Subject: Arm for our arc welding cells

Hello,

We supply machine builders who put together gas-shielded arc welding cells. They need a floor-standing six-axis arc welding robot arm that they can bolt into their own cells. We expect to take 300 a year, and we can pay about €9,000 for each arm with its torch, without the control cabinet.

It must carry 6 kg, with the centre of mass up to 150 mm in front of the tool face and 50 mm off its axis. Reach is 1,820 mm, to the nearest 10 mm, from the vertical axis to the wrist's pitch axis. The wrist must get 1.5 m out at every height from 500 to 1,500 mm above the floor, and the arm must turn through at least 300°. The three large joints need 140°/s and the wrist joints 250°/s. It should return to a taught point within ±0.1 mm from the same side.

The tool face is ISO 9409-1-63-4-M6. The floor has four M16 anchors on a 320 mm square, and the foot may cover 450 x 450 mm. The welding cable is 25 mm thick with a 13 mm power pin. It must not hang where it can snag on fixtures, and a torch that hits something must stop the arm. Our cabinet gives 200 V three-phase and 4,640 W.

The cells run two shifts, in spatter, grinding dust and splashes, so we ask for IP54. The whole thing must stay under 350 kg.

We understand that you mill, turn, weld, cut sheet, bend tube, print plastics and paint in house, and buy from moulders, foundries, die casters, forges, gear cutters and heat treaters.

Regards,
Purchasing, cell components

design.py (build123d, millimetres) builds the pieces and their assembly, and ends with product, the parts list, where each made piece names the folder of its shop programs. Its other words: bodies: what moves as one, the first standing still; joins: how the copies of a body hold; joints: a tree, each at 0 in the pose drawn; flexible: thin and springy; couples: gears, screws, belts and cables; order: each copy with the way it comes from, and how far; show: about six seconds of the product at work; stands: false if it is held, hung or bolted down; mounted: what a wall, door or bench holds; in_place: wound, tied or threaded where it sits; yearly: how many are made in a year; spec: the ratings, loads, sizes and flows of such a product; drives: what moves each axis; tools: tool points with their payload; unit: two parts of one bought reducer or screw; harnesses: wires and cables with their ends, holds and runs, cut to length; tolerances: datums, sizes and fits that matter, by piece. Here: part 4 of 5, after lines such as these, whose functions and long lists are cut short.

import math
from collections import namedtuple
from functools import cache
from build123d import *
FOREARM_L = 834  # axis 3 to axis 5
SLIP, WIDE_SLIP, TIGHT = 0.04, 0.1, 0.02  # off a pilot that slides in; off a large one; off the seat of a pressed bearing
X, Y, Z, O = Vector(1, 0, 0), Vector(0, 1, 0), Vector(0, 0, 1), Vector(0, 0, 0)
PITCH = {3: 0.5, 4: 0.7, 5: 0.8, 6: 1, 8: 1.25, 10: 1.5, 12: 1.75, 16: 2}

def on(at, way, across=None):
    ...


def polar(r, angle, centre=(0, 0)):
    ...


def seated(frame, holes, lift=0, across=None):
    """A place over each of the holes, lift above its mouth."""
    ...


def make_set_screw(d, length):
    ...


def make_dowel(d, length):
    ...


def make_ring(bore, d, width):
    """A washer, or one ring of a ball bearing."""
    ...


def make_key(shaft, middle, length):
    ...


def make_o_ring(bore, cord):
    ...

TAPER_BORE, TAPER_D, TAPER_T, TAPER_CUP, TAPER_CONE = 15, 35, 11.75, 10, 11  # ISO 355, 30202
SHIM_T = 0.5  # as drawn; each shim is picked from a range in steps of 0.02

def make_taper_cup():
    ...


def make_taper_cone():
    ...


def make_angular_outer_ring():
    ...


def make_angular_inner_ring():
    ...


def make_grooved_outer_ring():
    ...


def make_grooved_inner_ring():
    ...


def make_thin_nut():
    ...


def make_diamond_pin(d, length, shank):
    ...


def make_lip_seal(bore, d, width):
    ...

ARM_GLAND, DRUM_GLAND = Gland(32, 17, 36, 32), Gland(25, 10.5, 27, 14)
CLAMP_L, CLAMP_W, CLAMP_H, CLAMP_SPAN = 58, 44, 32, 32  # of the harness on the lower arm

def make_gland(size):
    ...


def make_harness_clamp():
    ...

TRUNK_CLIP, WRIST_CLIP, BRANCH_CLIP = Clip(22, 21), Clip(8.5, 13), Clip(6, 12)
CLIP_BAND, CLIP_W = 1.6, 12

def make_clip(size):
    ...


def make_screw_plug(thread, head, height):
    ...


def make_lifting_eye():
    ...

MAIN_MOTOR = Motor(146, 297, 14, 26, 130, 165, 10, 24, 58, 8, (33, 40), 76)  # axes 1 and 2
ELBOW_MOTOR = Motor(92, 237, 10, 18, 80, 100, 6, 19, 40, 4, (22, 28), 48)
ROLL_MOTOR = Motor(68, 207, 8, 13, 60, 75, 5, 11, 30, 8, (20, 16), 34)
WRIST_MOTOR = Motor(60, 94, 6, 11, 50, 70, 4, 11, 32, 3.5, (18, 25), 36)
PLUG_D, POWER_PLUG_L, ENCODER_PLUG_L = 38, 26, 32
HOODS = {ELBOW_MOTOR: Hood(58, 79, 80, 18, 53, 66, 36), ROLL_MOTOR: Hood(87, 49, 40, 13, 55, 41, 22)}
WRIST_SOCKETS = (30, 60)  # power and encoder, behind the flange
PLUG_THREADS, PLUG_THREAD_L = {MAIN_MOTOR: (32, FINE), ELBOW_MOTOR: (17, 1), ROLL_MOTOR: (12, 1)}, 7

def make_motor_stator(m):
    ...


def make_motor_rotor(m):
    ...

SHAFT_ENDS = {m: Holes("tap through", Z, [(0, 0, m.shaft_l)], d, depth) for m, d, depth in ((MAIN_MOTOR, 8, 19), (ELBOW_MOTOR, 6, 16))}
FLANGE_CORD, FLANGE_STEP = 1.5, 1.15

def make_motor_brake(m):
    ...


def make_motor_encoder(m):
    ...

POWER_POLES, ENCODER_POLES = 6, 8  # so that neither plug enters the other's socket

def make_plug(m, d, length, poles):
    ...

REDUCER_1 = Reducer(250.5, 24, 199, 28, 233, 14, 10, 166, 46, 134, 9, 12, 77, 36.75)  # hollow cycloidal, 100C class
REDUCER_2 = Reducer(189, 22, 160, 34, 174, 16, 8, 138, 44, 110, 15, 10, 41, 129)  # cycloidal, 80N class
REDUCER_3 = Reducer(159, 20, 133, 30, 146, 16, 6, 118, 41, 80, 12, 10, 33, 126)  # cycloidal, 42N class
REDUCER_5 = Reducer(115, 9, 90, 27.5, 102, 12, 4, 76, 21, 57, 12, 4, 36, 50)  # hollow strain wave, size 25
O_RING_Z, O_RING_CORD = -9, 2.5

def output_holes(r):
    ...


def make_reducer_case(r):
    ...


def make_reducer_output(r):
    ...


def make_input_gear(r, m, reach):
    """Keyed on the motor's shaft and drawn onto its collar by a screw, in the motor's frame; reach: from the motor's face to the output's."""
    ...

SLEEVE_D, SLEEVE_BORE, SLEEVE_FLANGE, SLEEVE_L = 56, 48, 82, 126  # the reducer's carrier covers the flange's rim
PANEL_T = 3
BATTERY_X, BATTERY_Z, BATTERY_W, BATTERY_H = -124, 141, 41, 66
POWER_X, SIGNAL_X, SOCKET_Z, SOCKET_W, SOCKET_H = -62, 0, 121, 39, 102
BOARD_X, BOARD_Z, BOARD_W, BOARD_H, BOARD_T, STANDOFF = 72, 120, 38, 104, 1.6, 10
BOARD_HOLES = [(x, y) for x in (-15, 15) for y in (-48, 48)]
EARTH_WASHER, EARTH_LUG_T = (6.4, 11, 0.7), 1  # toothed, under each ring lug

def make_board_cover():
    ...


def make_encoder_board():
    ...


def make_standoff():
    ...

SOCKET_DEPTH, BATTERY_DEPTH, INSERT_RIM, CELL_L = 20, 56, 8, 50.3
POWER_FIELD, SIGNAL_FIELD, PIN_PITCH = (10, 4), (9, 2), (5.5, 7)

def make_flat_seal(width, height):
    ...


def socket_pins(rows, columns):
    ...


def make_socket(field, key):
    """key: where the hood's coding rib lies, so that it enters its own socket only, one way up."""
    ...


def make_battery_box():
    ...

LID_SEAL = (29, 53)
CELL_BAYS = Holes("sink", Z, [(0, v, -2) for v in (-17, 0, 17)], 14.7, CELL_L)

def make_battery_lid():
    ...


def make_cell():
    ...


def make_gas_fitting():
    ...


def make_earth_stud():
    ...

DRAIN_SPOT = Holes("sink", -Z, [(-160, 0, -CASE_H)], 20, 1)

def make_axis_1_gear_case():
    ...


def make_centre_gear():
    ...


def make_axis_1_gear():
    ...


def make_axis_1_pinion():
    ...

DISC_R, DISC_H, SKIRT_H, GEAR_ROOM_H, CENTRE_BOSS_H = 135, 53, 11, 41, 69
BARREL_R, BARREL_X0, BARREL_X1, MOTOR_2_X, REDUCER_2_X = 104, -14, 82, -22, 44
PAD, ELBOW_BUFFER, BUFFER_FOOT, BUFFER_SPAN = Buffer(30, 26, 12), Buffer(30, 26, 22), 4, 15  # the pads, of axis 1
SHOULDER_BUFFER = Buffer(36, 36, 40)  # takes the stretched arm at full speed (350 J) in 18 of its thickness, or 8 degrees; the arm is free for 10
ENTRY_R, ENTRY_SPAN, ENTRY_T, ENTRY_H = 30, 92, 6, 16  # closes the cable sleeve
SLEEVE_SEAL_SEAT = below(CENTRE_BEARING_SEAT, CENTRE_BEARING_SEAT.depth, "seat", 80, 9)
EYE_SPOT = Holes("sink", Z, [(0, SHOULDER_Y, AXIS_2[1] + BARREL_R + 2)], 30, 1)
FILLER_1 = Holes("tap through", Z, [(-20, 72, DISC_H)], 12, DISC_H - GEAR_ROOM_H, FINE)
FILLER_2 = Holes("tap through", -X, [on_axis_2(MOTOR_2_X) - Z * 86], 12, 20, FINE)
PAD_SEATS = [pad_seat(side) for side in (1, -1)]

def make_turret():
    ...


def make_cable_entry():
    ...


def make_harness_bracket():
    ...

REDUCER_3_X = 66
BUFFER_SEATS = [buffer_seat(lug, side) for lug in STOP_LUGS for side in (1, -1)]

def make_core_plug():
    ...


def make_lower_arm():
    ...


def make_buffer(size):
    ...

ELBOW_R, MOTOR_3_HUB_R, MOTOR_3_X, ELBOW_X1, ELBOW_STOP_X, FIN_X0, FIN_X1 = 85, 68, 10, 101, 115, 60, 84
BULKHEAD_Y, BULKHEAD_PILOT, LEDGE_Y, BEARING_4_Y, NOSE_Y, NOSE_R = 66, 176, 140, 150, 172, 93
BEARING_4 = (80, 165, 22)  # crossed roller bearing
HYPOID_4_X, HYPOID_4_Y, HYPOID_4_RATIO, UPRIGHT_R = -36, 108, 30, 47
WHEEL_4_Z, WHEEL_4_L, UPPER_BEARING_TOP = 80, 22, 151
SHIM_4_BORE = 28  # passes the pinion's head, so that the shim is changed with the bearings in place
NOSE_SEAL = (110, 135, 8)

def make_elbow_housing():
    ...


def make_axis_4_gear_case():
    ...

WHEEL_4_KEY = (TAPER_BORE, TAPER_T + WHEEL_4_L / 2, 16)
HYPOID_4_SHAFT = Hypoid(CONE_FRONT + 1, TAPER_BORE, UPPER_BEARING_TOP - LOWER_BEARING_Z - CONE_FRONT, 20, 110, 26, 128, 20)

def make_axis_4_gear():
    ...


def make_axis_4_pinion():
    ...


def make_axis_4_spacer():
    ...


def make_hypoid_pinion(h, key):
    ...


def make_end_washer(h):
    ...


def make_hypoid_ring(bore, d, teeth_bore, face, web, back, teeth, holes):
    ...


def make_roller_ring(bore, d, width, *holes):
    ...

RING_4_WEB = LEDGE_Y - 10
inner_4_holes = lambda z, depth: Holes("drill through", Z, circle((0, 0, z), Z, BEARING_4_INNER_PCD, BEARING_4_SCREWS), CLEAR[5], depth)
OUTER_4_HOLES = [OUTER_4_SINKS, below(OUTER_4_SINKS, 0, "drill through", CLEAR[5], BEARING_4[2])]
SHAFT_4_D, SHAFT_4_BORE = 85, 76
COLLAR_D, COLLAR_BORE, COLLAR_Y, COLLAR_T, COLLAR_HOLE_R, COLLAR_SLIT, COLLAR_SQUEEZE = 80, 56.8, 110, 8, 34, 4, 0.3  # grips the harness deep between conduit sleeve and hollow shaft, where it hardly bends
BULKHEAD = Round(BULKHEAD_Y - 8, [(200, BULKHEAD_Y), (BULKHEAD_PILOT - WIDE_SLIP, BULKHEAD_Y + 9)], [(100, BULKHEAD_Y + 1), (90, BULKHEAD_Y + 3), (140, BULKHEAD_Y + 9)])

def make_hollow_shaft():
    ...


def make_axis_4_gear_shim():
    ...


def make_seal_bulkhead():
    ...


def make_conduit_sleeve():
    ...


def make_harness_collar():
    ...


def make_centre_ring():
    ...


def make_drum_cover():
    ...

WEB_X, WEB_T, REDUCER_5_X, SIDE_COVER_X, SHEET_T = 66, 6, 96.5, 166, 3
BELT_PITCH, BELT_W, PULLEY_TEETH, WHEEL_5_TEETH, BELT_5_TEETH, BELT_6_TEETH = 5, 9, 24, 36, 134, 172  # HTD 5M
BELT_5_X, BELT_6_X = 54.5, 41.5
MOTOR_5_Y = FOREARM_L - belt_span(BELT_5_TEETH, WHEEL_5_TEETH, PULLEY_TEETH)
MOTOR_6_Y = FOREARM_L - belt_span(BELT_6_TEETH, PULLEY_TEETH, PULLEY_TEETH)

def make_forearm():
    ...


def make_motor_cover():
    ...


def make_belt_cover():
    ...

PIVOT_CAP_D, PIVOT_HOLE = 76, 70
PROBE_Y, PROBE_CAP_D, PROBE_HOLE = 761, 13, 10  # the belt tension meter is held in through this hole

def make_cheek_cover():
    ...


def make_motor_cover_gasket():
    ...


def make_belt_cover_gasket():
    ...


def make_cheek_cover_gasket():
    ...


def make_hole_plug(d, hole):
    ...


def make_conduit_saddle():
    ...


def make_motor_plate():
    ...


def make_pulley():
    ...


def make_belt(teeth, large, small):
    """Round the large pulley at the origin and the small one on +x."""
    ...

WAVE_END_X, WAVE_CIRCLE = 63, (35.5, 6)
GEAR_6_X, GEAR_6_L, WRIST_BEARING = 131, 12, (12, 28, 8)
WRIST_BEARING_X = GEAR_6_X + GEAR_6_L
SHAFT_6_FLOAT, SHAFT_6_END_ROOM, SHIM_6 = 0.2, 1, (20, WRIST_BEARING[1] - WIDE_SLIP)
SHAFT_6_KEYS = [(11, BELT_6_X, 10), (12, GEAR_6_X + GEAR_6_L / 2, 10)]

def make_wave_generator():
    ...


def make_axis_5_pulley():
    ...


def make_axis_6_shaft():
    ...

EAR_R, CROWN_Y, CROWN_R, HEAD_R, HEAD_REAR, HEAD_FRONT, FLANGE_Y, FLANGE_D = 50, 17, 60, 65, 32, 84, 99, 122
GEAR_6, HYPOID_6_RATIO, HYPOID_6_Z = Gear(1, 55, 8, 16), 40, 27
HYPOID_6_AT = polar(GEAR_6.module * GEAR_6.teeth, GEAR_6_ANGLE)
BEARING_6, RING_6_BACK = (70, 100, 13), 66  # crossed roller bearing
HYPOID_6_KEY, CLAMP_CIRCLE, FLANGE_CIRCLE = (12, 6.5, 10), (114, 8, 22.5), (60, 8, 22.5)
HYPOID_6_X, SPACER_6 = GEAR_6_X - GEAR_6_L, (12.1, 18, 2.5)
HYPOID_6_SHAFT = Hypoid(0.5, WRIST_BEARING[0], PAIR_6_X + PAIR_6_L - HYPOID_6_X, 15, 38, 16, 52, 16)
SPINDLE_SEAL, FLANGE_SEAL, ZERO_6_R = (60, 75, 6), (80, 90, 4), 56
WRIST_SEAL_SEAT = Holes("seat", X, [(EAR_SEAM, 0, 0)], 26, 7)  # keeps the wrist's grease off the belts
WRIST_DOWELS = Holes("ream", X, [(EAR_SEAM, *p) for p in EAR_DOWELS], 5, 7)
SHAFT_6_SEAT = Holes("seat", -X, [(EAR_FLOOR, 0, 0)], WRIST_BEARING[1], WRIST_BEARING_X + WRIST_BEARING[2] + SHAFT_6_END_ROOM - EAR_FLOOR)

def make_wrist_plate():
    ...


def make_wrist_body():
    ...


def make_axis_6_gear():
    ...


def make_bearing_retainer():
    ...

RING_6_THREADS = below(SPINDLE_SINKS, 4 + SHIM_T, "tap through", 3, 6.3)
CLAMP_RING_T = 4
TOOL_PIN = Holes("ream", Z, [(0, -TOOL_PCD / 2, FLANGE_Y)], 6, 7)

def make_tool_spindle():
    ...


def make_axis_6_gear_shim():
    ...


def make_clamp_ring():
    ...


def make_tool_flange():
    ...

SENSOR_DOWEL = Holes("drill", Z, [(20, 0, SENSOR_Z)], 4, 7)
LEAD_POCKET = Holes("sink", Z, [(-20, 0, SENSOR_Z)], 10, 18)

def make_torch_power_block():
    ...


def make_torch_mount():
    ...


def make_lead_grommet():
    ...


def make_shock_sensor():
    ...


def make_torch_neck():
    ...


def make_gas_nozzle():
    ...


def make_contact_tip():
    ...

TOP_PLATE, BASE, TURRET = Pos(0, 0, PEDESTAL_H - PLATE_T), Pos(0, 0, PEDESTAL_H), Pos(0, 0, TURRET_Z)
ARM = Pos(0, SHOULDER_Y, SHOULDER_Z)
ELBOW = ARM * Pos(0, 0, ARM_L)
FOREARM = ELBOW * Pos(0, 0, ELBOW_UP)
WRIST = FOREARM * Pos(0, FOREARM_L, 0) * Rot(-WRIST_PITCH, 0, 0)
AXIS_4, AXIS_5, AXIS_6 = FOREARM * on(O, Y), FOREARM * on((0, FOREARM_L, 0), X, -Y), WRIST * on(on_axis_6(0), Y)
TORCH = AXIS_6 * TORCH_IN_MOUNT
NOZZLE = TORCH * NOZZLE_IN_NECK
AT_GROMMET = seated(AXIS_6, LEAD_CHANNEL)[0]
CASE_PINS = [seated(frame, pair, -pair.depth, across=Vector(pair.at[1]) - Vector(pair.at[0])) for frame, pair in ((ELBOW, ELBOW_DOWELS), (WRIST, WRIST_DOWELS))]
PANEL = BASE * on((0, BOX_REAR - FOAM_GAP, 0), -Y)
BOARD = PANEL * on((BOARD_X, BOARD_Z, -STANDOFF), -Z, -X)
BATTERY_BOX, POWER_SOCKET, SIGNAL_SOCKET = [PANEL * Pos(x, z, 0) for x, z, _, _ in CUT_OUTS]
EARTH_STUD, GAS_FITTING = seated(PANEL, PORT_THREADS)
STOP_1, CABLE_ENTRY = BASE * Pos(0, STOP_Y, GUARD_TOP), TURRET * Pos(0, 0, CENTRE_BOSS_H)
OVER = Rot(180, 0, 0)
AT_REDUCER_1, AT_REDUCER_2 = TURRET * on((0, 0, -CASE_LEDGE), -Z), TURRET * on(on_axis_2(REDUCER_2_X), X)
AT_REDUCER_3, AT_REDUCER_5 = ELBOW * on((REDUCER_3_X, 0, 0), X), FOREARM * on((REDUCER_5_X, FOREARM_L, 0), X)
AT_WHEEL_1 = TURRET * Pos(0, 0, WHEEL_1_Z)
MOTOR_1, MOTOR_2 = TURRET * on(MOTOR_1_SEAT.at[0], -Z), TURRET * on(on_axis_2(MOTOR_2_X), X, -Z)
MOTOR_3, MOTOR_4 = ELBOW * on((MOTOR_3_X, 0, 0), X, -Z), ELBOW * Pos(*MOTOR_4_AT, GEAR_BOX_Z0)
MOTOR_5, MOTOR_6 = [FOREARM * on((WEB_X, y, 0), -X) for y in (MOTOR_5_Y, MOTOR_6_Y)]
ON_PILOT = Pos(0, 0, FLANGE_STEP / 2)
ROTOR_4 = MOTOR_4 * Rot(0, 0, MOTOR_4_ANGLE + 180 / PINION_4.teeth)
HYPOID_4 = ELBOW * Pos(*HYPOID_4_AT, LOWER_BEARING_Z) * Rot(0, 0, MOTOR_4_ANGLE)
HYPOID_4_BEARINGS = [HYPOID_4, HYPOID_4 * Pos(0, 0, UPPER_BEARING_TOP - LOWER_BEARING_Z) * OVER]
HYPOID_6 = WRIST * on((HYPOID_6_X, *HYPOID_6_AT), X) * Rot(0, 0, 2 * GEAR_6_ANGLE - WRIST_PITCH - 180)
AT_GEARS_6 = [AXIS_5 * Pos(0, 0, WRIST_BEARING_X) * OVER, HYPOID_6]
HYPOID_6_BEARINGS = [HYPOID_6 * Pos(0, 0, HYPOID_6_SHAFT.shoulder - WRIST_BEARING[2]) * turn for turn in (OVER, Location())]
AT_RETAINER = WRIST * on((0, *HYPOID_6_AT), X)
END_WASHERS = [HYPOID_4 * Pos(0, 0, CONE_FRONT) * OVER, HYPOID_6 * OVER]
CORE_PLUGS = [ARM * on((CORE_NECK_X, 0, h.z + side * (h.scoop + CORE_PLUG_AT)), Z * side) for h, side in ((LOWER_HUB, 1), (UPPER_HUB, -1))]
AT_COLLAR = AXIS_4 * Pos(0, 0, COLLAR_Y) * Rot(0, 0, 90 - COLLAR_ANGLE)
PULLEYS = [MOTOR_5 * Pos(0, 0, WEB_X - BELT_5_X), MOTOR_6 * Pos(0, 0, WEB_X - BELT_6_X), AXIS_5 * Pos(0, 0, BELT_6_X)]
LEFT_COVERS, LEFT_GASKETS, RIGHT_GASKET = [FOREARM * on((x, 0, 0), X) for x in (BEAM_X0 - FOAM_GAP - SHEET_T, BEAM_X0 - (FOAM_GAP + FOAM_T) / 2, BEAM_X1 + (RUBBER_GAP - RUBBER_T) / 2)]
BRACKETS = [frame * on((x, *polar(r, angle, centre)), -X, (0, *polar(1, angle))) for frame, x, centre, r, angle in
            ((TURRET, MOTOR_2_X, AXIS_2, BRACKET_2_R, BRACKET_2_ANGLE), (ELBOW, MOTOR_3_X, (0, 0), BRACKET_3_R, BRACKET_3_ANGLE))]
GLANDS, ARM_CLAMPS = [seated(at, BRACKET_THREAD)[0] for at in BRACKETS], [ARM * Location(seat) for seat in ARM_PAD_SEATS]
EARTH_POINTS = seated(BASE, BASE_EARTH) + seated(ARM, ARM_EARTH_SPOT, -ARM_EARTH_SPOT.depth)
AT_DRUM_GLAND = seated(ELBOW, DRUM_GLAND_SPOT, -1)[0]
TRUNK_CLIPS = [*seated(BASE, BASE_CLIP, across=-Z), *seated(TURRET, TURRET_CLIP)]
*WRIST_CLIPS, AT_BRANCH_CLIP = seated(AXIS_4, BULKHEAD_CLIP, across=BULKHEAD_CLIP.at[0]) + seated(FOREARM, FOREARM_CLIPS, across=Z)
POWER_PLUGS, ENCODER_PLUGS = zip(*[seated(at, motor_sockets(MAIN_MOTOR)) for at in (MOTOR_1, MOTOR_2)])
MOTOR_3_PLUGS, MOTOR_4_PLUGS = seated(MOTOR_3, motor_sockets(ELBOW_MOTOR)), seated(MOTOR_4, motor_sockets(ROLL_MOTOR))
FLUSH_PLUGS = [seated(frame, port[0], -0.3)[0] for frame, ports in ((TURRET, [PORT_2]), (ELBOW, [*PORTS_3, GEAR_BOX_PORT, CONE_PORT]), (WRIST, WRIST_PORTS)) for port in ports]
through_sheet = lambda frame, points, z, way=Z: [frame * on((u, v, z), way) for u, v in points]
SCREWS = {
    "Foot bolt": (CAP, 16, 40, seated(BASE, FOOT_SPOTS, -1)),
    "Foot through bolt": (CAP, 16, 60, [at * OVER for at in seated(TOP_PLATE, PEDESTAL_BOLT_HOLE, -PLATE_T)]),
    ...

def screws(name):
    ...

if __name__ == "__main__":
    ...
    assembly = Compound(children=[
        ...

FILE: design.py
        POWER_SOCKET * make_socket(POWER_FIELD, 20),  # Power socket-1
        SIGNAL_SOCKET * make_socket(SIGNAL_FIELD, -20),  # Signal socket-1
        *[at * make_flat_seal(SOCKET_W, SOCKET_H) for at in (POWER_SOCKET, SIGNAL_SOCKET)],  # Socket seal
        BATTERY_BOX * make_battery_box(),  # Battery box-1
        BATTERY_BOX * make_flat_seal(BATTERY_W, BATTERY_H),  # Battery box seal-1
        BATTERY_BOX * Pos(0, 0, -2) * make_flat_seal(*LID_SEAL),  # Battery lid seal-1
        *[at * make_cell() for at in seated(BATTERY_BOX, CELL_BAYS, -CELL_L)],  # Encoder cell
        BATTERY_BOX * make_battery_lid(),  # Battery lid-1
        EARTH_STUD * make_earth_stud(),  # Earth stud-1
        GAS_FITTING * make_gas_fitting(),  # Gas fitting-1
        *[at * on((0, 0, -PANEL_T), -Z, (*polar(1, 30), 0)) * make_thin_nut() for at in (EARTH_STUD, GAS_FITTING)],  # Lock nut
        PANEL * make_board_cover(),  # Board cover-1
        *[at * make_standoff() for at in through_sheet(BOARD, BOARD_HOLES, -STANDOFF)],  # Standoff
        BOARD * make_encoder_board(),  # Encoder board-1
        *[at * make_clip(TRUNK_CLIP) for at in TRUNK_CLIPS],  # Trunk clip
        AT_REDUCER_1 * Rot(0, 0, 180 / REDUCER_1.count) * make_reducer_case(REDUCER_1),  # Reducer 1 case-1
        AT_REDUCER_1 * make_reducer_output(REDUCER_1),  # Reducer 1 carrier-1
        AT_REDUCER_1 * make_centre_gear(),  # Reducer 1 centre gear-1
        AT_REDUCER_1 * Pos(0, 0, O_RING_Z) * make_o_ring(REDUCER_1.body - 4.5, O_RING_CORD),  # Reducer 1 O-ring-1
        AT_WHEEL_1 * make_axis_1_gear(),  # Axis 1 gear-1
        MOTOR_1 * make_axis_1_pinion(),  # Axis 1 pinion-1
        seated(MOTOR_1, SHAFT_ENDS[MAIN_MOTOR], 0.5)[0] * make_ring(9, 28, 3),  # Pinion washer-1
        TURRET * make_axis_1_gear_case(),  # Axis 1 gear case-1
        TURRET * make_turret(),  # Turret-1
        *[TURRET * Location(seat) * make_buffer(PAD) for seat in PAD_SEATS],  # Stop pad
        CABLE_ENTRY * make_cable_entry(),  # Cable entry-1
        TURRET * Pos(0, 0, GEAR_ROOM_H) * make_ring(65, 72, 10),  # Centre bearing inner ring-1
        TURRET * Pos(0, 0, GEAR_ROOM_H) * make_ring(72.3, 85, 10),  # Centre bearing outer ring-1
        seated(TURRET, SLEEVE_SEAL_SEAT, -SLEEVE_SEAL_SEAT.depth)[0] * make_lip_seal(SLEEVE_D, SLEEVE_SEAL_SEAT.d, 8),  # Sleeve seal-1
        seated(TURRET, EYE_SPOT, -1)[0] * make_lifting_eye(),  # Lifting eye-1
        *[at * make_screw_plug(12, 17, 3) for at in seated(TURRET, DRAIN_SPOT, -1) + seated(TURRET, FILLER_1) + seated(TURRET, FILLER_2)],  # Grease plug
        *[at * make_set_screw(8, 8) for at in FLUSH_PLUGS],  # Flush grease plug
        *[at * make_motor_stator(MAIN_MOTOR) for at in (MOTOR_1, MOTOR_2)],  # Main motor stator
        *[at * make_motor_rotor(MAIN_MOTOR) for at in (MOTOR_1, MOTOR_2)],  # Main motor rotor
        *[at * make_motor_brake(MAIN_MOTOR) for at in (MOTOR_1, MOTOR_2)],  # Main motor brake
        *[at * make_motor_encoder(MAIN_MOTOR) for at in (MOTOR_1, MOTOR_2)],  # Main motor encoder
        *[at * make_key(MAIN_MOTOR.shaft, *MAIN_MOTOR.key) for at in (MOTOR_1, MOTOR_2)],  # Key 8x40
        *[at * ON_PILOT * make_o_ring(MAIN_MOTOR.pilot, FLANGE_CORD) for at in (MOTOR_1, MOTOR_2)],  # Main motor O-ring
        *[at * make_plug(MAIN_MOTOR, PLUG_D, POWER_PLUG_L, POWER_POLES) for at in POWER_PLUGS],  # Power plug
        *[at * make_plug(MAIN_MOTOR, PLUG_D, ENCODER_PLUG_L, ENCODER_POLES) for at in ENCODER_PLUGS],  # Encoder plug
        AT_REDUCER_2 * make_reducer_case(REDUCER_2),  # Reducer 2 case-1
        AT_REDUCER_2 * make_reducer_output(REDUCER_2),  # Reducer 2 output-1
        MOTOR_2 * make_input_gear(REDUCER_2, MAIN_MOTOR, REDUCER_2_X + REDUCER_2.out_z - MOTOR_2_X),  # Reducer 2 input gear-1
        AT_REDUCER_2 * Pos(0, 0, O_RING_Z) * make_o_ring(REDUCER_2.body - 4.5, O_RING_CORD),  # Reducer 2 O-ring-1
        *[at * make_harness_bracket() for at in BRACKETS],  # Harness bracket
        *[at * make_gland(ARM_GLAND) for at in GLANDS],  # Arm cable gland
        ARM * make_lower_arm(),  # Lower arm-1
        *[ARM * Location(seat) * make_buffer(SHOULDER_BUFFER) for seat in BUFFER_SEATS[:2]],  # Shoulder stop buffer
        *[ARM * Location(seat) * make_buffer(ELBOW_BUFFER) for seat in BUFFER_SEATS[2:]],  # Stop buffer
        *[at * make_core_plug() for at in CORE_PLUGS],  # Core plug
        *[at * make_harness_clamp() for at in ARM_CLAMPS],  # Harness clamp
        *[at * make_ring(*EARTH_WASHER) for at in EARTH_POINTS],  # Earth washer
        AT_REDUCER_3 * make_reducer_case(REDUCER_3),  # Reducer 3 case-1
        AT_REDUCER_3 * make_reducer_output(REDUCER_3),  # Reducer 3 output-1
        MOTOR_3 * make_input_gear(REDUCER_3, ELBOW_MOTOR, REDUCER_3_X + REDUCER_3.out_z - MOTOR_3_X),  # Reducer 3 input gear-1
        AT_REDUCER_3 * Pos(0, 0, O_RING_Z) * make_o_ring(REDUCER_3.body - 4.5, O_RING_CORD),  # Reducer 3 O-ring-1
        ELBOW * make_elbow_housing(),  # Elbow housing-1
        MOTOR_3 * make_motor_stator(ELBOW_MOTOR),  # Motor 3 stator-1
        MOTOR_3 * make_motor_rotor(ELBOW_MOTOR),  # Motor 3 rotor-1
        MOTOR_3 * make_motor_brake(ELBOW_MOTOR),  # Motor 3 brake-1
        MOTOR_3 * make_motor_encoder(ELBOW_MOTOR),  # Motor 3 encoder-1
        MOTOR_3 * make_key(ELBOW_MOTOR.shaft, *ELBOW_MOTOR.key),  # Key 6x28-1
        MOTOR_3 * ON_PILOT * make_o_ring(ELBOW_MOTOR.pilot, FLANGE_CORD),  # Motor 3 O-ring-1
        MOTOR_3_PLUGS[0] * make_plug(ELBOW_MOTOR, HOODS[ELBOW_MOTOR].plug_d, HOODS[ELBOW_MOTOR].plug_l, POWER_POLES),  # Motor 3 power plug-1
        MOTOR_3_PLUGS[1] * make_plug(ELBOW_MOTOR, HOODS[ELBOW_MOTOR].plug_d, HOODS[ELBOW_MOTOR].plug_l, ENCODER_POLES),  # Motor 3 encoder plug-1
        MOTOR_4 * make_motor_stator(ROLL_MOTOR),  # Motor 4 stator-1
        ROTOR_4 * make_motor_rotor(ROLL_MOTOR),  # Motor 4 rotor-1
        MOTOR_4 * make_motor_brake(ROLL_MOTOR),  # Motor 4 brake-1
        MOTOR_4 * make_motor_encoder(ROLL_MOTOR),  # Motor 4 encoder-1
        ROTOR_4 * make_key(ROLL_MOTOR.shaft, *ROLL_MOTOR.key),  # Key 4x16-1
        MOTOR_4 * ON_PILOT * make_o_ring(ROLL_MOTOR.pilot, FLANGE_CORD),  # Motor 4 O-ring-1
        MOTOR_4_PLUGS[0] * make_plug(ROLL_MOTOR, HOODS[ROLL_MOTOR].plug_d, HOODS[ROLL_MOTOR].plug_l, POWER_POLES),  # Motor 4 power plug-1
        MOTOR_4_PLUGS[1] * make_plug(ROLL_MOTOR, HOODS[ROLL_MOTOR].plug_d, HOODS[ROLL_MOTOR].plug_l, ENCODER_POLES),  # Motor 4 encoder plug-1
        ROTOR_4 * make_axis_4_pinion(),  # Axis 4 pinion-1
        ELBOW * make_axis_4_gear_case(),  # Axis 4 gear case-1
        *[at * make_dowel(5, 12) for at, _ in CASE_PINS],  # Case dowel
        *[at * make_diamond_pin(5, 12, WRIST_DOWELS.depth) for _, at in CASE_PINS],  # Case diamond pin
        HYPOID_4 * make_hypoid_pinion(HYPOID_4_SHAFT, WHEEL_4_KEY),  # Hypoid 4 pinion-1
        HYPOID_4 * make_key(*WHEEL_4_KEY),  # Key 5x16-1
        HYPOID_4 * Pos(0, 0, TAPER_T) * make_axis_4_gear(),  # Axis 4 gear-1
        HYPOID_4 * Pos(0, 0, TAPER_T + WHEEL_4_L) * make_axis_4_spacer(),  # Axis 4 spacer-1
        END_WASHERS[0] * make_end_washer(HYPOID_4_SHAFT),  # Hypoid 4 washer-1
        *[at * make_taper_cone() for at in HYPOID_4_BEARINGS],  # Pinion bearing inner ring
        *[at * make_taper_cup() for at in HYPOID_4_BEARINGS],  # Pinion bearing outer ring
        *[at * OVER * make_ring(SHIM_4_BORE, TAPER_D - WIDE_SLIP, SHIM_T) for at in HYPOID_4_BEARINGS],  # Hypoid 4 shim
        AXIS_4 * make_hypoid_ring(SHAFT_4_D, 134, 108, HYPOID_4_Y + 13.3, RING_4_WEB, LEDGE_Y - SHIM_T, 60, inner_4_holes(LEDGE_Y, 10)),  # Hypoid 4 ring gear-1
        AXIS_4 * Pos(0, 0, LEDGE_Y - SHIM_T) * make_axis_4_gear_shim(),  # Axis 4 gear shim-1
        AXIS_4 * Pos(0, 0, BEARING_4_Y) * OVER * make_lip_seal(*NOSE_SEAL),  # Nose seal-1
        AXIS_4 * make_hollow_shaft(),  # Hollow shaft-1
        AXIS_4 * Pos(0, 0, BEARING_4_Y) * make_roller_ring(124.3, *BEARING_4[1:], *OUTER_4_HOLES),  # Axis 4 bearing outer ring-1
        AXIS_4 * Pos(0, 0, BEARING_4_Y) * make_roller_ring(BEARING_4[0], 124, BEARING_4[2], inner_4_holes(BEARING_4[2], BEARING_4[2])),  # Axis 4 bearing inner ring-1
        AXIS_4 * make_seal_bulkhead(),  # Seal bulkhead-1
        AXIS_4 * Pos(0, 0, BULKHEAD_Y + 4.5) * make_o_ring(BULKHEAD_PILOT - 4.5, O_RING_CORD),  # Bulkhead O-ring-1
        AXIS_4 * Pos(0, 0, BULKHEAD.start) * make_lip_seal(SHAFT_4_D, 100, 9),  # Hollow shaft seal-1
        AXIS_4 * make_conduit_sleeve(),  # Conduit sleeve-1
        AT_COLLAR * make_harness_collar(),  # Harness collar-1
        AT_DRUM_GLAND * make_gland(DRUM_GLAND),  # Drum cable gland-1
        AXIS_4 * make_drum_cover(),  # Drum cover-1
        AXIS_4 * make_centre_ring(),  # Centre ring-1
        FOREARM * make_forearm(),  # Forearm-1
        FOREARM * make_conduit_saddle(),  # Conduit saddle-1
        *[at * make_clip(WRIST_CLIP) for at in WRIST_CLIPS],  # Wrist harness clip
        AT_BRANCH_CLIP * make_clip(BRANCH_CLIP),  # Branch clip-1
        *[at * make_motor_stator(WRIST_MOTOR) for at in (MOTOR_5, MOTOR_6)],  # Wrist motor stator
        *[at * make_motor_rotor(WRIST_MOTOR) for at in (MOTOR_5, MOTOR_6)],  # Wrist motor rotor
        *[at * make_motor_brake(WRIST_MOTOR) for at in (MOTOR_5, MOTOR_6)],  # Wrist motor brake
        *[at * make_motor_encoder(WRIST_MOTOR) for at in (MOTOR_5, MOTOR_6)],  # Wrist motor encoder
        *[at * make_key(WRIST_MOTOR.shaft, *WRIST_MOTOR.key) for at in (MOTOR_5, MOTOR_6)],  # Key 4x25
        *[at * make_motor_plate() for at in (MOTOR_5, MOTOR_6)],  # Motor plate
        *[at * make_pulley() for at in PULLEYS],  # Timing pulley
        AXIS_5 * Pos(0, 0, BELT_5_X) * make_belt(BELT_5_TEETH, WHEEL_5_TEETH, PULLEY_TEETH),  # Axis 5 belt-1
        AXIS_5 * Pos(0, 0, BELT_6_X) * make_belt(BELT_6_TEETH, PULLEY_TEETH, PULLEY_TEETH),  # Axis 6 belt-1
        AXIS_5 * make_axis_5_pulley(),  # Axis 5 pulley-1
        AT_REDUCER_5 * make_reducer_case(REDUCER_5),  # Reducer 5 case-1
        WRIST * on((REDUCER_5_X, 0, 0), X) * make_reducer_output(REDUCER_5),  # Reducer 5 output-1
        AXIS_5 * make_wave_generator(),  # Reducer 5 wave generator-1
        AT_REDUCER_5 * Pos(0, 0, O_RING_Z) * make_o_ring(REDUCER_5.body - 4.5, O_RING_CORD),  # Reducer 5 O-ring-1
        AXIS_5 * make_axis_6_shaft(),  # Axis 6 shaft-1
        AXIS_5 * Pos(0, 0, WAVE_END_X - 6) * make_ring(12, 15.8, 6),  # Pulley bearing inner ring-1
        AXIS_5 * Pos(0, 0, WAVE_END_X - 6) * make_ring(16.1, 24, 6),  # Pulley bearing outer ring-1
        *[at * Pos((shaft - 12) / 2, 0, middle) * make_key(12, 0, length) for at, (shaft, middle, length) in zip((AXIS_5, AXIS_5, HYPOID_6), (*SHAFT_6_KEYS, HYPOID_6_KEY))],  # Key 4x10
        FOREARM * make_motor_cover(),  # Motor cover-1
        RIGHT_GASKET * make_motor_cover_gasket(),  # Motor cover gasket-1
        LEFT_GASKETS * make_belt_cover_gasket(),  # Belt cover gasket-1
        LEFT_GASKETS * make_cheek_cover_gasket(),  # Cheek cover gasket-1
        LEFT_COVERS * make_belt_cover(),  # Belt cover-1
        LEFT_COVERS * make_cheek_cover(),  # Cheek cover-1
        LEFT_COVERS * Pos(FOREARM_L, 0, 0) * make_hole_plug(PIVOT_CAP_D, PIVOT_HOLE),  # Pivot cap-1
        LEFT_COVERS * Pos(PROBE_Y, 0, 0) * make_hole_plug(PROBE_CAP_D, PROBE_HOLE),  # Probe cap-1
        WRIST * make_wrist_plate(),  # Wrist plate-1
        seated(WRIST, WRIST_SEAL_SEAT, -WRIST_SEAL_SEAT.depth)[0] * make_lip_seal(15, WRIST_SEAL_SEAT.d, WRIST_SEAL_SEAT.depth),  # Wrist shaft seal-1
        WRIST * make_wrist_body(),  # Wrist body-1
        *[at * make_axis_6_gear() for at in AT_GEARS_6],  # Axis 6 gear
        AXIS_5 * Pos(0, 0, WRIST_BEARING_X) * make_grooved_inner_ring(),  # Wrist bearing inner ring-1
        AXIS_5 * Pos(0, 0, WRIST_BEARING_X) * make_grooved_outer_ring(),  # Wrist bearing outer ring-1
        seated(WRIST, SHAFT_6_SEAT, -SHAFT_6_SEAT.depth)[0] * make_ring(*SHIM_6, SHAFT_6_END_ROOM - SHAFT_6_FLOAT),  # Wrist bearing shim-1
        HYPOID_6 * make_hypoid_pinion(HYPOID_6_SHAFT, HYPOID_6_KEY),  # Hypoid 6 pinion-1
        END_WASHERS[1] * make_end_washer(HYPOID_6_SHAFT),  # Hypoid 6 washer-1
        *[at * make_angular_inner_ring() for at in HYPOID_6_BEARINGS],  # Hypoid 6 bearing inner ring
        *[at * make_angular_outer_ring() for at in HYPOID_6_BEARINGS],  # Hypoid 6 bearing outer ring
        HYPOID_6 * Pos(0, 0, HYPOID_6_SHAFT.shoulder) * make_ring(*SHIM_6, SHIM_T),  # Hypoid 6 shim-1
        HYPOID_6 * Pos(0, 0, GEAR_6_L) * make_ring(*SPACER_6),  # Hypoid 6 spacer-1
        AT_RETAINER * make_bearing_retainer(),  # Bearing retainer-1
        AXIS_6 * make_hypoid_ring(60, 94, 72, HYPOID_6_AT[0] + 8.3, RING_6_BACK - 7, RING_6_BACK - SHIM_T, HYPOID_6_RATIO, RING_6_THREADS),  # Hypoid 6 ring gear-1
        AXIS_6 * Pos(0, 0, RING_6_BACK - SHIM_T) * make_axis_6_gear_shim(),  # Axis 6 gear shim-1
        AXIS_6 * make_tool_spindle(),  # Tool spindle-1
        AXIS_6 * Pos(0, 0, HEAD_FRONT - BEARING_6[2]) * make_roller_ring(84.3, *BEARING_6[1:]),  # Axis 6 bearing outer ring-1
        AXIS_6 * Pos(0, 0, HEAD_FRONT - BEARING_6[2]) * make_roller_ring(BEARING_6[0], 84, BEARING_6[2]),  # Axis 6 bearing inner ring-1
        AXIS_6 * Pos(0, 0, HEAD_REAR - 1) * make_lip_seal(*SPINDLE_SEAL),  # Spindle seal-1
        AXIS_6 * Pos(0, 0, HEAD_FRONT - FLANGE_STEP / 2) * make_o_ring(BEARING_6[1], FLANGE_CORD),  # Axis 6 O-ring-1
        AXIS_6 * Pos(0, 0, HEAD_FRONT + CLAMP_RING_T) * OVER * make_lip_seal(*FLANGE_SEAL),  # Flange seal-1
        AXIS_6 * make_clamp_ring(),  # Clamp ring-1
        AXIS_6 * make_tool_flange(),  # Tool flange-1
        seated(AXIS_6, TOOL_PIN, -7)[0] * make_dowel(6, 12),  # Tool dowel-1
        AXIS_6 * make_torch_mount(),  # Torch mount-1
        AXIS_6 * make_torch_power_block(),  # Torch power block-1
        AT_GROMMET * make_lead_grommet(),  # Lead grommet-1
        seated(TORCH, SENSOR_DOWEL, -SENSOR_DOWEL.depth)[0] * make_dowel(4, 12),  # Sensor dowel-1
        TORCH * make_shock_sensor(),  # Shock sensor-1
        TORCH * make_torch_neck(),  # Torch neck-1
        NOZZLE * make_contact_tip(),  # Contact tip-1
        NOZZLE * make_gas_nozzle(),  # Gas nozzle-1
        *screws("Foot bolt"),  # Foot bolt
        *screws("Foot through bolt"),  # Foot through bolt
        *screws("Carrier 1 screw"),  # Carrier 1 screw
        *screws("Earth screw"),  # Earth screw
        *screws("Stop screw"),  # Stop screw
        *screws("Panel screw"),  # Panel screw
        *screws("Socket screw"),  # Socket screw
        *screws("Standoff screw"),  # Standoff screw
        *screws("Board screw"),  # Board screw
        *screws("Clip screw"),  # Clip screw
        *screws("Case 1 screw"),  # Case 1 screw
        *screws("Pad screw"),  # Pad screw
        *screws("Cable entry screw"),  # Cable entry screw
        *screws("Wheel 1 screw, thread lock"),  # Wheel 1 screw, thread lock
        *screws("Pinion screw, thread lock"),  # Pinion screw, thread lock
        *screws("Input 2 screw, thread lock"),  # Input 2 screw, thread lock
        *screws("Input 3 screw, thread lock"),  # Input 3 screw, thread lock
        *screws("Motor 1 screw"),  # Motor 1 screw
        *screws("Motor 2 screw"),  # Motor 2 screw
        *screws("Case 2 screw"),  # Case 2 screw
        *screws("Bracket screw"),  # Bracket screw

        *screws("Harness clamp screw"),  # Harness clamp screw
        *screws("Hub 2 screw"),  # Hub 2 screw
        *screws("Hub 3 screw"),  # Hub 3 screw
        *screws("Buffer screw"),  # Buffer screw
        *screws("Case 3 screw"),  # Case 3 screw
        *screws("Motor 3 screw"),  # Motor 3 screw
        *screws("Motor 4 screw"),  # Motor 4 screw
        *screws("Gear case screw"),  # Gear case screw
        *screws("Hypoid screw, thread lock"),  # Hypoid screw, thread lock
        *screws("Bearing 4 screw"),  # Bearing 4 screw
        *screws("Bulkhead screw"),  # Bulkhead screw
        *screws("Drum cover screw"),  # Drum cover screw
        *screws("Centre ring screw"),  # Centre ring screw
        *screws("Forearm screw, thread lock"),  # Forearm screw, thread lock
        *screws("Case 5 screw"),  # Case 5 screw
        *screws("Motor 5 screw"),  # Motor 5 screw
        *screws("Motor 6 screw"),  # Motor 6 screw
        *screws("Motor plate screw, thread lock"),  # Motor plate screw, thread lock
        *screws("Pulley 5 screw, thread lock"),  # Pulley 5 screw, thread lock
        *screws("Set screw, thread lock"),  # Set screw, thread lock
        *screws("Belt cover screw, thread lock"),  # Belt cover screw, thread lock
        *screws("Motor cover screw"),  # Motor cover screw
        *screws("Saddle screw"),  # Saddle screw
        *screws("Wrist plate screw, thread lock"),  # Wrist plate screw, thread lock
        *screws("Wrist body screw"),  # Wrist body screw
        *screws("Wrist front screw"),  # Wrist front screw
        *screws("Retainer screw, thread lock"),  # Retainer screw, thread lock
        *screws("Ring gear screw, thread lock"),  # Ring gear screw, thread lock
        *screws("Clamp ring screw, thread lock"),  # Clamp ring screw, thread lock
        *screws("Flange screw, thread lock"),  # Flange screw, thread lock
        *screws("Torch screw"),  # Torch screw
        *screws("Power pin set screw"),  # Power pin set screw
        *screws("Torch set screw, thread lock"),  # Torch set screw, thread lock
    ])


# ---------------------------------------------------------------- wiring
# The controller stands in a cabinet of its own, and its two cables end at the connector plate.
# Motors: six servo amplifiers, 200 V three-phase, with 11, 11, 5.5, 2.6, 1.5 and 1.5 A rated and three times that for seconds:
#   power socket, six pins for each axis (U, V, W, PE, brake +, brake -), by a PUR-sheathed torsion cable to the motor's plug.
#   Axes 5 and 6 share one cable as far as the drum, where the wrist harness plugs on; that one lies wholly inside the castings.
# Brakes: 24 V DC, 3.3 A in all, one relay output each, in the same plugs; springs apply them without current.
# Protective earth: the base is the common point. The controller's core, the strap from the outside stud and the lower arm's wire each end on it
#   under a screw of their own, on a bare face and a toothed washer; the other links are earthed by the motors on them.
# Outside the castings the trunk lies in a wrap-round spatter sleeve of silicone-coated glass cloth. Above the turret it is laid into open eyes and split clamps.
# Encoders: 5 V DC, 0.7 A in all, and one RS-485 pair each to its amplifier: signal socket, encoder board, one screened cable each.
#   The screens (FG) pass every plug on a pin of their own, and meet the frame at the board and at each motor.
# Turn counters: 3.6 V, 0.2 mA, from the cells in the battery box, through a diode on the encoder board.
# Stop buttons on the cabinet and the pendant open the amplifiers' contactor and the brake relays.
# Welding current, wire and gas come with the welding set's own hose package, through the hollow forearm and wrist, to the torch mount's socket;
#   it takes the lead of the shock sensor's break contact (24 V, 20 mA) back to the controller's stop circuit.
# size of the phases, of the earth core, amps for the axis's rated torque, amps of the brake
MOTOR_WIRES = {1: ("1.5 mm2", "1.5 mm2", 9, 0.8), 2: ("1.5 mm2", "1.5 mm2", 9, 0.8), 3: ("0.75 mm2", "0.75 mm2", 5.5, 0.6), 4: ("AWG22", "AWG22", 2.6, 0.4),
               5: ("AWG24", "0.75 mm2", 1.5, 0.35), 6: ("AWG24", "0.75 mm2", 1.5, 0.35)}
MOTOR_CABLES = {1: ("4x1.5+2x0.25", 8), 2: ("4x1.5+2x0.25", 8), 3: ("4x0.75+2x0.25", 6.4), 4: ("4x0.34+2x0.25", 5.4)}
WRIST_AXES = (5, 6)
ENCODER_CORES = [("SD{}+", "blue", 0.01), ("SD{}-", "violet", 0.01), ("+5V", "red", 0.11), ("GND", "black", 0.11), ("VBAT", "orange", 0.01), ("GND", "brown", 0.01), ("FG", "clear", 0)]
SIGNAL_NETS = [*[(net.format(k), colour, amps) for k in MOTOR_WIRES for net, colour, amps in ENCODER_CORES[:2]], *[("+5V", "red", 0.35)] * 2, *[("GND", "black", 0.35)] * 2, ENCODER_CORES[-1]]
LOOP_1, LOOP_2, LOOP_3, LOOP_4 = 930, 715, 700, 410  # free lengths that let axes 1 to 4 turn; the first winds once round the inside of the base
point_in = lambda frame, *p: list((frame * Pos(*p)).position)
way_in = lambda frame, way: list((frame * Pos(way)).position - frame.position)


def end(copy, by, frame, at, out, **more):
    return {"on": copy, "by": by, "at": point_in(frame, *at), "out": way_in(frame, out), **more}


def hold(frame, at, along, **more):
    return {"at": point_in(frame, *at), "along": way_in(frame, along), **more}


def socket_end(copy, frame, rows, columns):
    pins = {str(k + 1): point_in(frame, u, v, -SOCKET_DEPTH) for k, (u, v) in enumerate(socket_pins(rows, columns))}
    return end(copy, "ferrule", frame, (0, 0, -SOCKET_DEPTH), -Z, pins=pins)  # turned crimp contacts


def earth_end(k, out):
    at = EARTH_POINTS[k - 1]
    return {**end(f"Earth screw-{k}", "ring M6", at, (0, 0, EARTH_WASHER[2]), Z, row=way_in(at, Z)), "out": list(out)}


def plug_end(stator, drawn, by, frame, at, out):
    return end(stator, by, frame, at, out, drawn=drawn, keyed="numbered sleeves")


def angled_end(k, name, poles, frame, length):
    side = Y if k == 1 else -Y
    at = (frame * Pos(0, 0, length - 9)).position + side * PLUG_D / 2
    return {**plug_end(f"Main motor stator-{k}", f"{name}-{k}", f"M23 {poles}", frame, O, Z), "at": list(at), "exit": list(side)}  # an insert of that size in a larger shell


def drum_ends(side, other):
    """The two plug pairs at which the wrist harness parts from the arm's."""
    return {name: {"by": by, "body": "elbow", "at": point_in(FOREARM, -66, y, -70), "out": list(Vector(-1, 0, 1).normalized() * side), "row": list(Y), "mates": f"{other}.{name}"}
            for name, by, y in (("motors", "Micro-Fit 2x6", 20), ("encoders", "Micro-Fit 2x7", 44))}


def motor_cores(k):
    """Net, size, colour and amps."""
    size, earth, amps, brake = MOTOR_WIRES[k]
    return [(f"U{k}", size, "red", amps), (f"V{k}", size, "white", amps), (f"W{k}", size, "black", amps), ("PE", earth, "green-yellow", 0), (f"BK{k}+", "AWG24", "yellow", brake), (f"BK{k}-", "AWG24", "grey", brake)]


def motor_cable(axes, to, cores, d):
    return {"kind": f"{cores} robot cable 600 V, PTFE cores, PUR sheath", "d": d, "from": "power", "to": to,
            "cores": [[net, str(6 * axes[0] - 6 + n), str(n), f"{colour} {size}", amps] for n, (net, size, colour, amps) in enumerate((core for k in axes for core in motor_cores(k)), 1)]}


def encoder_cable(k, start, to):
    first = lambda name: len(ENCODER_CORES) * WRIST_AXES.index(k) if name == "encoders" else 0
    return {"kind": "3x2x0.08 screened twisted-pair robot cable", "d": 3.6, "from": start, "to": to,
            "cores": [[net.format(k), str(first(start) + n), str(first(to) + n), colour, amps] for n, (net, colour, amps) in enumerate(ENCODER_CORES, 1)]}


closed = lambda copy, frame, at, along: hold(frame, at, along, by=copy, after=copy)
clipped = lambda copy, frame, size: closed(copy, frame, (size.reach, 0, size.bore / 2 + CLIP_BAND), Y)
braided = lambda *via: {"via": list(via), "cover": "braid"}
sleeved = lambda *via: {"via": list(via), "cover": "sleeve"}
tied = lambda *via: {"via": list(via), "cover": "ties"}
LAST_PLUG = "Motor 3 encoder plug-1"
HARNESSES = [
    {"name": "Arm", "after": LAST_PLUG,
     "ends": {
         "power": socket_end("Power socket-1", POWER_SOCKET, *POWER_FIELD),
         "frame": earth_end(1, Z), "link": earth_end(3, X), "arm": earth_end(5, -Z),
         **{f"j{k}": {"board": "Encoder board-1", "ref": f"J{k}", "keyed": "numbered sleeves and stepped lengths"} for k in MOTOR_WIRES},
         **{f"m{k}": angled_end(k, "Power plug", POWER_POLES, at, POWER_PLUG_L) for k, at in enumerate(POWER_PLUGS, 1)},
         **{f"e{k}": angled_end(k, "Encoder plug", ENCODER_POLES, at, ENCODER_PLUG_L) for k, at in enumerate(ENCODER_PLUGS, 1)},
         **{f"{letter}{k}": plug_end(f"Motor {k} stator-1", f"Motor {k} {use} plug-1", f"{shell} {poles}", at, (0, 0, HOODS[m].plug_l), Z) | ({"amps": amps, "mm2": 1} if use == "power" else {})
            for k, m, shell, amps, places in ((3, ELBOW_MOTOR, "M17", 14, MOTOR_3_PLUGS), (4, ROLL_MOTOR, "M12", 8, MOTOR_4_PLUGS))
            for letter, use, poles, at in zip("me", ("power", "encoder"), (POWER_POLES, ENCODER_POLES), places)},
         **drum_ends(-1, "Wrist")},
     "holds": {
         "fan": hold(BASE, (55, -110, 85), Vector(-0.5, 0.5, -0.7)), "root": hold(BASE, (-105, -55, 45), Vector(-0.45, 0.9, 0)),
         "base": clipped("Trunk clip-1", TRUNK_CLIPS[0], TRUNK_CLIP), "entry": closed("Cable entry-1", CABLE_ENTRY, (0, 0, ENTRY_H / 2), Z), "turret": clipped("Trunk clip-2", TRUNK_CLIPS[1], TRUNK_CLIP),
         "shoulder": hold(TURRET, (0, 0, 185), Z), "bond": hold(ARM_CLAMPS[0], (50, 0, CLAMP_H / 2), X), "elbow": hold(ELBOW, (-30, -5, -92), Vector(-0.8, 0.6, 0)),
         **{f"gland {k}": closed(f"Arm cable gland-{k}", at, (0, 0, 6), Z) for k, at in enumerate(GLANDS, 1)},
         **{f"clamp {k}": closed(f"Harness clamp-{k}", at, (0, 0, CLAMP_H / 2), X) for k, at in enumerate(ARM_CLAMPS, 1)},
         "drum": closed("Drum cable gland-1", AT_DRUM_GLAND, (0, 0, 4), Z)},
     "runs": [
         tied("power", 175, "root", 250, point_in(BASE, -105, 55, 52), "base"),
         ["link", 110, point_in(BASE, -78, -110, 80), "root"], ["frame", 120, point_in(BASE, -85, -135, 100), "power"],
         *[[f"j{k}", 118 - 6 * k, "fan"] for k in MOTOR_WIRES], tied("fan", 215, point_in(BASE, -20, -115, 40), "root"),
         ["base", LOOP_1, *[point_in(BASE, *polar(r, angle), z) for r, angle, z in ((112, 30, 70), (108, -30, 78), (92, -90, 86), (88, -150, 94), (85, 150, 104), (55, 90, 130), (0, 0, 215))], "entry", 68, "turret", 40, "shoulder"],
         ["shoulder", 380, point_in(TURRET, -15, 75, 255), point_in(TURRET, -150, 92, 250), "m1"], ["shoulder", 310, point_in(TURRET, -15, 75, 265), "m2"],
         ["shoulder", 380, point_in(TURRET, -25, 75, 310), point_in(TURRET, -130, 85, 355), "e1"], ["shoulder", 425, point_in(TURRET, -15, 80, 240), point_in(TURRET, -200, 98, 235), "e2"],
         sleeved("shoulder", 475, point_in(TURRET, -10, 60, 255), point_in(TURRET, -34, 182, 275), point_in(TURRET, 22, 280, 222), "gland 1",
                 LOOP_2, *[point_in(ARM, *p) for p in ((-120, 162, 5), (-95, 255, 78), (10, 225, 162), (75, 103, 210))], "clamp 1", 50, "bond", 139, "clamp 2",
                 LOOP_3, *[point_in(ELBOW, *p) for p in ((74, -102, -166), (2, -186, -152), (-98, -200, -116), (-105, -123, -49))], "gland 2", 175, point_in(ELBOW, 38, -68, -72), "elbow"),
         sleeved("bond", 85, "arm"),
         ["elbow", 265, point_in(ELBOW, -80, -62, -30), point_in(ELBOW, -66, -55, 50), "m3"], ["elbow", 290, point_in(ELBOW, -70, -60, -30), point_in(ELBOW, -58, -45, 55), "e3"],
         ["elbow", 245, point_in(ELBOW, -85, 55, -65), point_in(ELBOW, -70, 90, 15), "m4"], ["elbow", 285, point_in(ELBOW, -90, 65, -65), point_in(ELBOW, -72, 105, 28), "e4"],
         sleeved("elbow", 250, point_in(ELBOW, -70, 50, -55), point_in(ELBOW, -35, 58, 15), "drum"), ["drum", 100, "motors"], ["drum", 100, "encoders"]],
     "wires": [["PE", *ends, "2.5 mm2 flex green-yellow"] for ends in (("power.37", "frame.1"), ("link.1", "arm.1"))],
     "cables": [*[motor_cable([k], f"m{k}", *size) for k, size in MOTOR_CABLES.items()], motor_cable(WRIST_AXES, "motors", "10x0.25+2x0.75", 6.8),
                *[encoder_cable(k, f"j{k}", "encoders" if k in WRIST_AXES else f"e{k}") for k in MOTOR_WIRES]]},
    {"name": "Wrist", "after": LAST_PLUG,
     "ends": {
         **drum_ends(1, "Arm"),
         **{f"{use}{k}": end(f"Wrist motor stator-{k - 4}", by, FOREARM, (WEB_X + x, y, WRIST_MOTOR.frame / 2), Z, row=list(X), keyed="stepped lengths")
            for k, y in zip(WRIST_AXES, (MOTOR_5_Y, MOTOR_6_Y)) for use, by, x in zip("me", ("Micro-Fit 2x3", "JST PA 7"), WRIST_SOCKETS)}},
     "holds": {
         **{name: clipped(f"Wrist harness clip-{k}", at, WRIST_CLIP) for k, (name, at) in enumerate(zip(("bulkhead", "beam 1", "beam 2"), WRIST_CLIPS), 1)},
         "sleeve": closed("Harness collar-1", AT_COLLAR, (0, -COLLAR_HOLE_R, COLLAR_T / 2), Z),
         "wrist": hold(FOREARM, (95, 405, 58), Y), "beam 3": clipped("Branch clip-1", AT_BRANCH_CLIP, BRANCH_CLIP)},
     "runs": [
         ["motors", 85, "bulkhead"], ["encoders", 75, "bulkhead"],
         braided("bulkhead", LOOP_4, point_in(FOREARM, -55, 42, 70), point_in(FOREARM, 40, 30, 80), point_in(FOREARM, 80, 20, 5), "sleeve",
                 196, point_in(FOREARM, 33, NOSE_Y, 8), "beam 1", 60, "beam 2", 78, "wrist"),
         braided("wrist", 66, "beam 3", 125, "m5"), ["beam 3", 130, "e5"], braided("wrist", 75, "m6"), ["wrist", 85, "e6"]],
     "wires": [[net, f"motors.{6 * WRIST_AXES.index(k) + n}", f"m{k}.{n}", f"{size} PTFE flex 600 V {colour}", amps] for k in WRIST_AXES for n, (net, size, colour, amps) in enumerate(motor_cores(k), 1)],
     "cables": [encoder_cable(k, "encoders", f"e{k}") for k in WRIST_AXES]},
    {"name": "Signal link", "after": LAST_PLUG,
     "ends": {"board": {"board": "Encoder board-1", "ref": "J7"}, "socket": socket_end("Signal socket-1", SIGNAL_SOCKET, *SIGNAL_FIELD), "frame": earth_end(2, Z)},
     "runs": [["board", 190, point_in(BASE, 30, -105, 100), "socket"], ["board", 95, point_in(BASE, 80, -150, 120), "frame"]],
     "wires": [["FG", f"board.{len(SIGNAL_NETS) + 1}", "frame.1", "AWG22 green"]],
     "cables": [{"kind": "8x2x0.14 screened twisted-pair cable", "d": 6.5, "from": "board", "to": "socket", "cores": [[net, str(n), str(n), colour, amps] for n, (net, colour, amps) in enumerate(SIGNAL_NETS, 1)]}]},
    {"name": "Earth strap", "after": LAST_PLUG,
     "ends": {"stud": end("Earth stud-1", "ring M6", EARTH_STUD, (0, 0, -19), Y, row=way_in(EARTH_STUD, -Z)), "frame": earth_end(4, Z)},
     "runs": [["stud", 125, point_in(BASE, -125, -160, 92), "frame"]],
     "wires": [["PE", "stud.1", "frame.1", "6 mm2 flex green-yellow"]]},
    {"name": "Battery lead", "after": LAST_PLUG,
     "ends": {"board": {"board": "Encoder board-1", "ref": "J8"}, "cells": end("Battery box-1", "lead", BATTERY_BOX, (12, 20, -BATTERY_DEPTH), -Z, row=list(Z), pitch=2)},
     "runs": [{"via": ["cells", 300, point_in(BASE, -75, -112, 160), point_in(BASE, -10, -85, 125), point_in(BASE, 65, -125, 76), "board"], "cover": "twisted"}],
     "wires": [["CELL", "cells.1", "board.1", "AWG24 red", 0.01], ["GND", "cells.2", "board.2", "AWG24 black", 0.01]]},
    {"name": "Shock sensor lead", "after": "Shock sensor-1",
     "ends": {"contact": end("Shock sensor-1", "JST PA 2", TORCH, LEAD_POCKET.at[0], -Z, row=way_in(TORCH, Y), fitted_in_place=True),  # the housing goes on once the lead is through the mount
              "package": {"by": "open", "body": "flange", "at": point_in(AT_GROMMET, 0, 0, 60), "out": way_in(AXIS_6, Z)}},
     "holds": {"grommet": hold(AT_GROMMET, (0, 0, -3), Z, by="Lead grommet-1", after="@sensor with its lead")},
     "runs": [sleeved("contact", 43, "grommet", 63, "package")],  # of silicone-coated glass braid
     "cables": [{"kind": "2x0.25 heat-proof cable 600 V, PTFE cores and sheath", "d": 2.8, "from": "contact", "to": "package",
                 "cores": [[f"SHOCK{n}", str(n), str(n), colour, 0.02] for n, colour in ((1, "brown"), (2, "blue"))]}]},
]

# ---------------------------------------------------------------- product
YELLOW, DARK, GREY, MOTOR_BROWN, TEAL = "#f7c331 paint", "#4b4c47 paint", "#b9bab4 paint", "#65564d paint", "#00c8be paint"
IRON, CAST_AL, BAR_AL, STEEL, GEAR_STEEL, SHAFT_STEEL = "ductile iron", "aluminium A356", "aluminium 6061-T6", "mild steel S235", "case-hardening steel 16MnCr5", "alloy steel 42CrMo4"
MADE = {
    "Floor plate": (STEEL, GREY), "Pedestal tube": (STEEL, GREY), "Top plate": (STEEL, GREY),
    "Base": (IRON, DARK), "Cable sleeve": ("steel C45", "blackened steel"), "Axis 1 stop": ("structural steel S355", DARK),
    "Connector plate": (STEEL, DARK), "Board cover": (STEEL, DARK), "Encoder board": ("FR4", "green"),
    "Axis 1 gear": (GEAR_STEEL, "bright steel"), "Axis 1 pinion": (GEAR_STEEL, "bright steel"), "Axis 1 gear case": (CAST_AL, DARK), "Turret": (IRON, YELLOW),
    "Harness bracket": (STEEL, YELLOW), "Lower arm": (IRON, YELLOW), "Elbow housing": (CAST_AL, YELLOW), "Axis 4 gear case": (CAST_AL, YELLOW),
    "Axis 4 pinion": (GEAR_STEEL, "bright steel"), "Axis 4 gear": (GEAR_STEEL, "bright steel"), "Axis 4 spacer": ("steel C45", "bright steel"),
    "Hollow shaft": (SHAFT_STEEL, "bright steel"), "Seal bulkhead": (BAR_AL, "aluminium"), "Conduit sleeve": (BAR_AL, "#65564d anodised aluminium"),
    "Harness collar": ("rubber NBR", "black rubber"), "Drum cover": (CAST_AL, YELLOW), "Centre ring": ("acetal (POM)", "#54473f plastic"), "Forearm": (CAST_AL, YELLOW), "Conduit saddle": ("acetal (POM)", "#00e0e0 plastic"),
    "Motor plate": (STEEL, "zinc steel"), "Axis 5 pulley": (BAR_AL, "aluminium"), "Axis 6 shaft": (SHAFT_STEEL, "bright steel"), "Motor cover": (CAST_AL, YELLOW),
    "Belt cover": ("aluminium 5052-H32", YELLOW), "Cheek cover": ("aluminium 5052-H32", YELLOW), "Wrist plate": (BAR_AL, YELLOW), "Wrist body": (CAST_AL, YELLOW),
    "Axis 6 gear": (GEAR_STEEL, "bright steel"), "Bearing retainer": ("steel C45", "bright steel"), "Tool spindle": (SHAFT_STEEL, "blackened steel"), "Clamp ring": (STEEL, YELLOW), "Tool flange": ("steel C45", "blackened steel"),
    "Core plug": ("rubber NBR", "black rubber"), **{f"Axis {k} gear shim": ("stainless steel 304", "bright steel") for k in (4, 6)},
    "Motor cover gasket": ("rubber NBR", "black rubber"), **{f"{cover} gasket": ("foam", "black rubber") for cover in ("Panel", "Belt cover", "Cheek cover")},  # closed-cell EPDM
}


def bought(name, material, finish, grams, *tapped, male=None):
    """A bought piece, with its tapped holes, and its male thread on the z axis (diameter, pitch, from, to)."""
    threads = [{"male": False, "d": h.d, "pitch": h.pitch or PITCH[h.d], "from": list(Vector(p)), "to": list(Vector(p) - h.way * h.depth)} for h in tapped for p in h.at]
    threads += [{"male": True, "d": male[0], "pitch": male[1], "from": [0, 0, male[2]], "to": [0, 0, male[3]]}] if male else []
    return {"bought": name, "material": material, "finish": finish, "grams": grams, **({"threads": threads} if threads else {})}


MOTOR_PARTS = {"stator": (0.64, "steel", MOTOR_BROWN), "rotor": (0.22, "steel", "bright steel"), "brake": (0.12, "steel", "blackened steel"), "encoder": (0.02, "plastic", "black plastic")}


def servo(piece, name, grams, **tapped):
    return {f"{piece} {part}": bought(f"AC servo motor 200 V {name}, 17-bit multi-turn absolute encoder", material, finish, round(share * grams), *tapped.get(part, []))
            for part, (share, material, finish) in MOTOR_PARTS.items()}


def plug(m, name, grams):
    return bought(f"{name}, keyed, screw lock", "zinc", MOTOR_BROWN, grams, male=(*PLUG_THREADS[m], 0, -PLUG_THREAD_L))


def reducer(number, size, name, output, entry, grams, *tapped):
    return {f"Reducer {number} case": bought(name, "bearing steel", "blackened steel", round(0.42 * grams)),
            f"Reducer {number} {output}": bought(name, "bearing steel", "bright steel", round(0.52 * grams), output_holes(size)),
            f"Reducer {number} {entry}": bought(name, "alloy steel", "ground steel", round(0.06 * grams), *tapped),
            f"Reducer {number} O-ring": bought(f"O-ring {size.body - 5} x {O_RING_CORD} NBR", "rubber NBR", "black rubber", 3)}


def bearing(piece, name, inner, outer):
    return {f"{piece} {ring} ring": bought(name, "bearing steel", "ground steel", grams) for ring, grams in (("inner", inner), ("outer", outer))}


def every(*names):
    return [f"{name}-{k + 1}" for name in names for k in range(len(SCREWS[name][3]) if name in SCREWS else 1)]


def some(name, *numbers):
    return [f"{name}-{k}" for k in numbers]


motor = lambda piece, k=1: [f"{piece} {part}-{k}" for part in MOTOR_PARTS]
motor_case = lambda piece, k=1: [f"{piece} {part}-{k}" for part in MOTOR_PARTS if part != "rotor"]
rings = lambda piece, k=1: [f"{piece} inner ring-{k}", f"{piece} outer ring-{k}"]
plugs = lambda k: [f"Motor {k} {use} plug-1" for use in ("power", "encoder")]
way_of = lambda place: Plane(place).z_dir


def hinge(name, on_body, moves, place, span=None):
    return {"name": name, "type": "hinge", "on": on_body, "moves": moves, "at": list(place.position), "axis": list(way_of(place)), **({"range": span} if span else {})}


def put(copies, way=None, travel=70):
    return {"put": [copies] if isinstance(copies, str) else copies, **({"from": list(way), "travel": travel} if way else {})}


def led_in(copy, *moves):
    return {"put": [copy], "path": [list(move) for move in moves]}


def drive_in(name, *numbers):
    """The steps that drive these screws, each along its own axis."""
    _, _, length, places = SCREWS[name]
    ways = {}
    for k in numbers or range(1, len(places) + 1):
        ways.setdefault(tuple(round(v, 6) for v in way_of(places[k - 1])), []).append(f"{name}-{k}")
    return [put(copies, way, length + 12) for way, copies in ways.items()]


def located(*sets, position=0.06, shafts=()):
    """Bores to H7 in their true places, and further round features as they are given."""
    return {"general": "ISO 2768-mK", "features": [*[{"at": list(Vector(p) - h.way * h.depth / 2), "d": h.d, "size": "H7", "position": position} for h in sets for p in h.at], *shafts]}


sprung_on = lambda copy: {"put": [copy], "in_place": "opened"}
group = lambda name, *steps: {"group": name, "steps": list(steps)}
TOOL_WAY = way_of(AXIS_6)
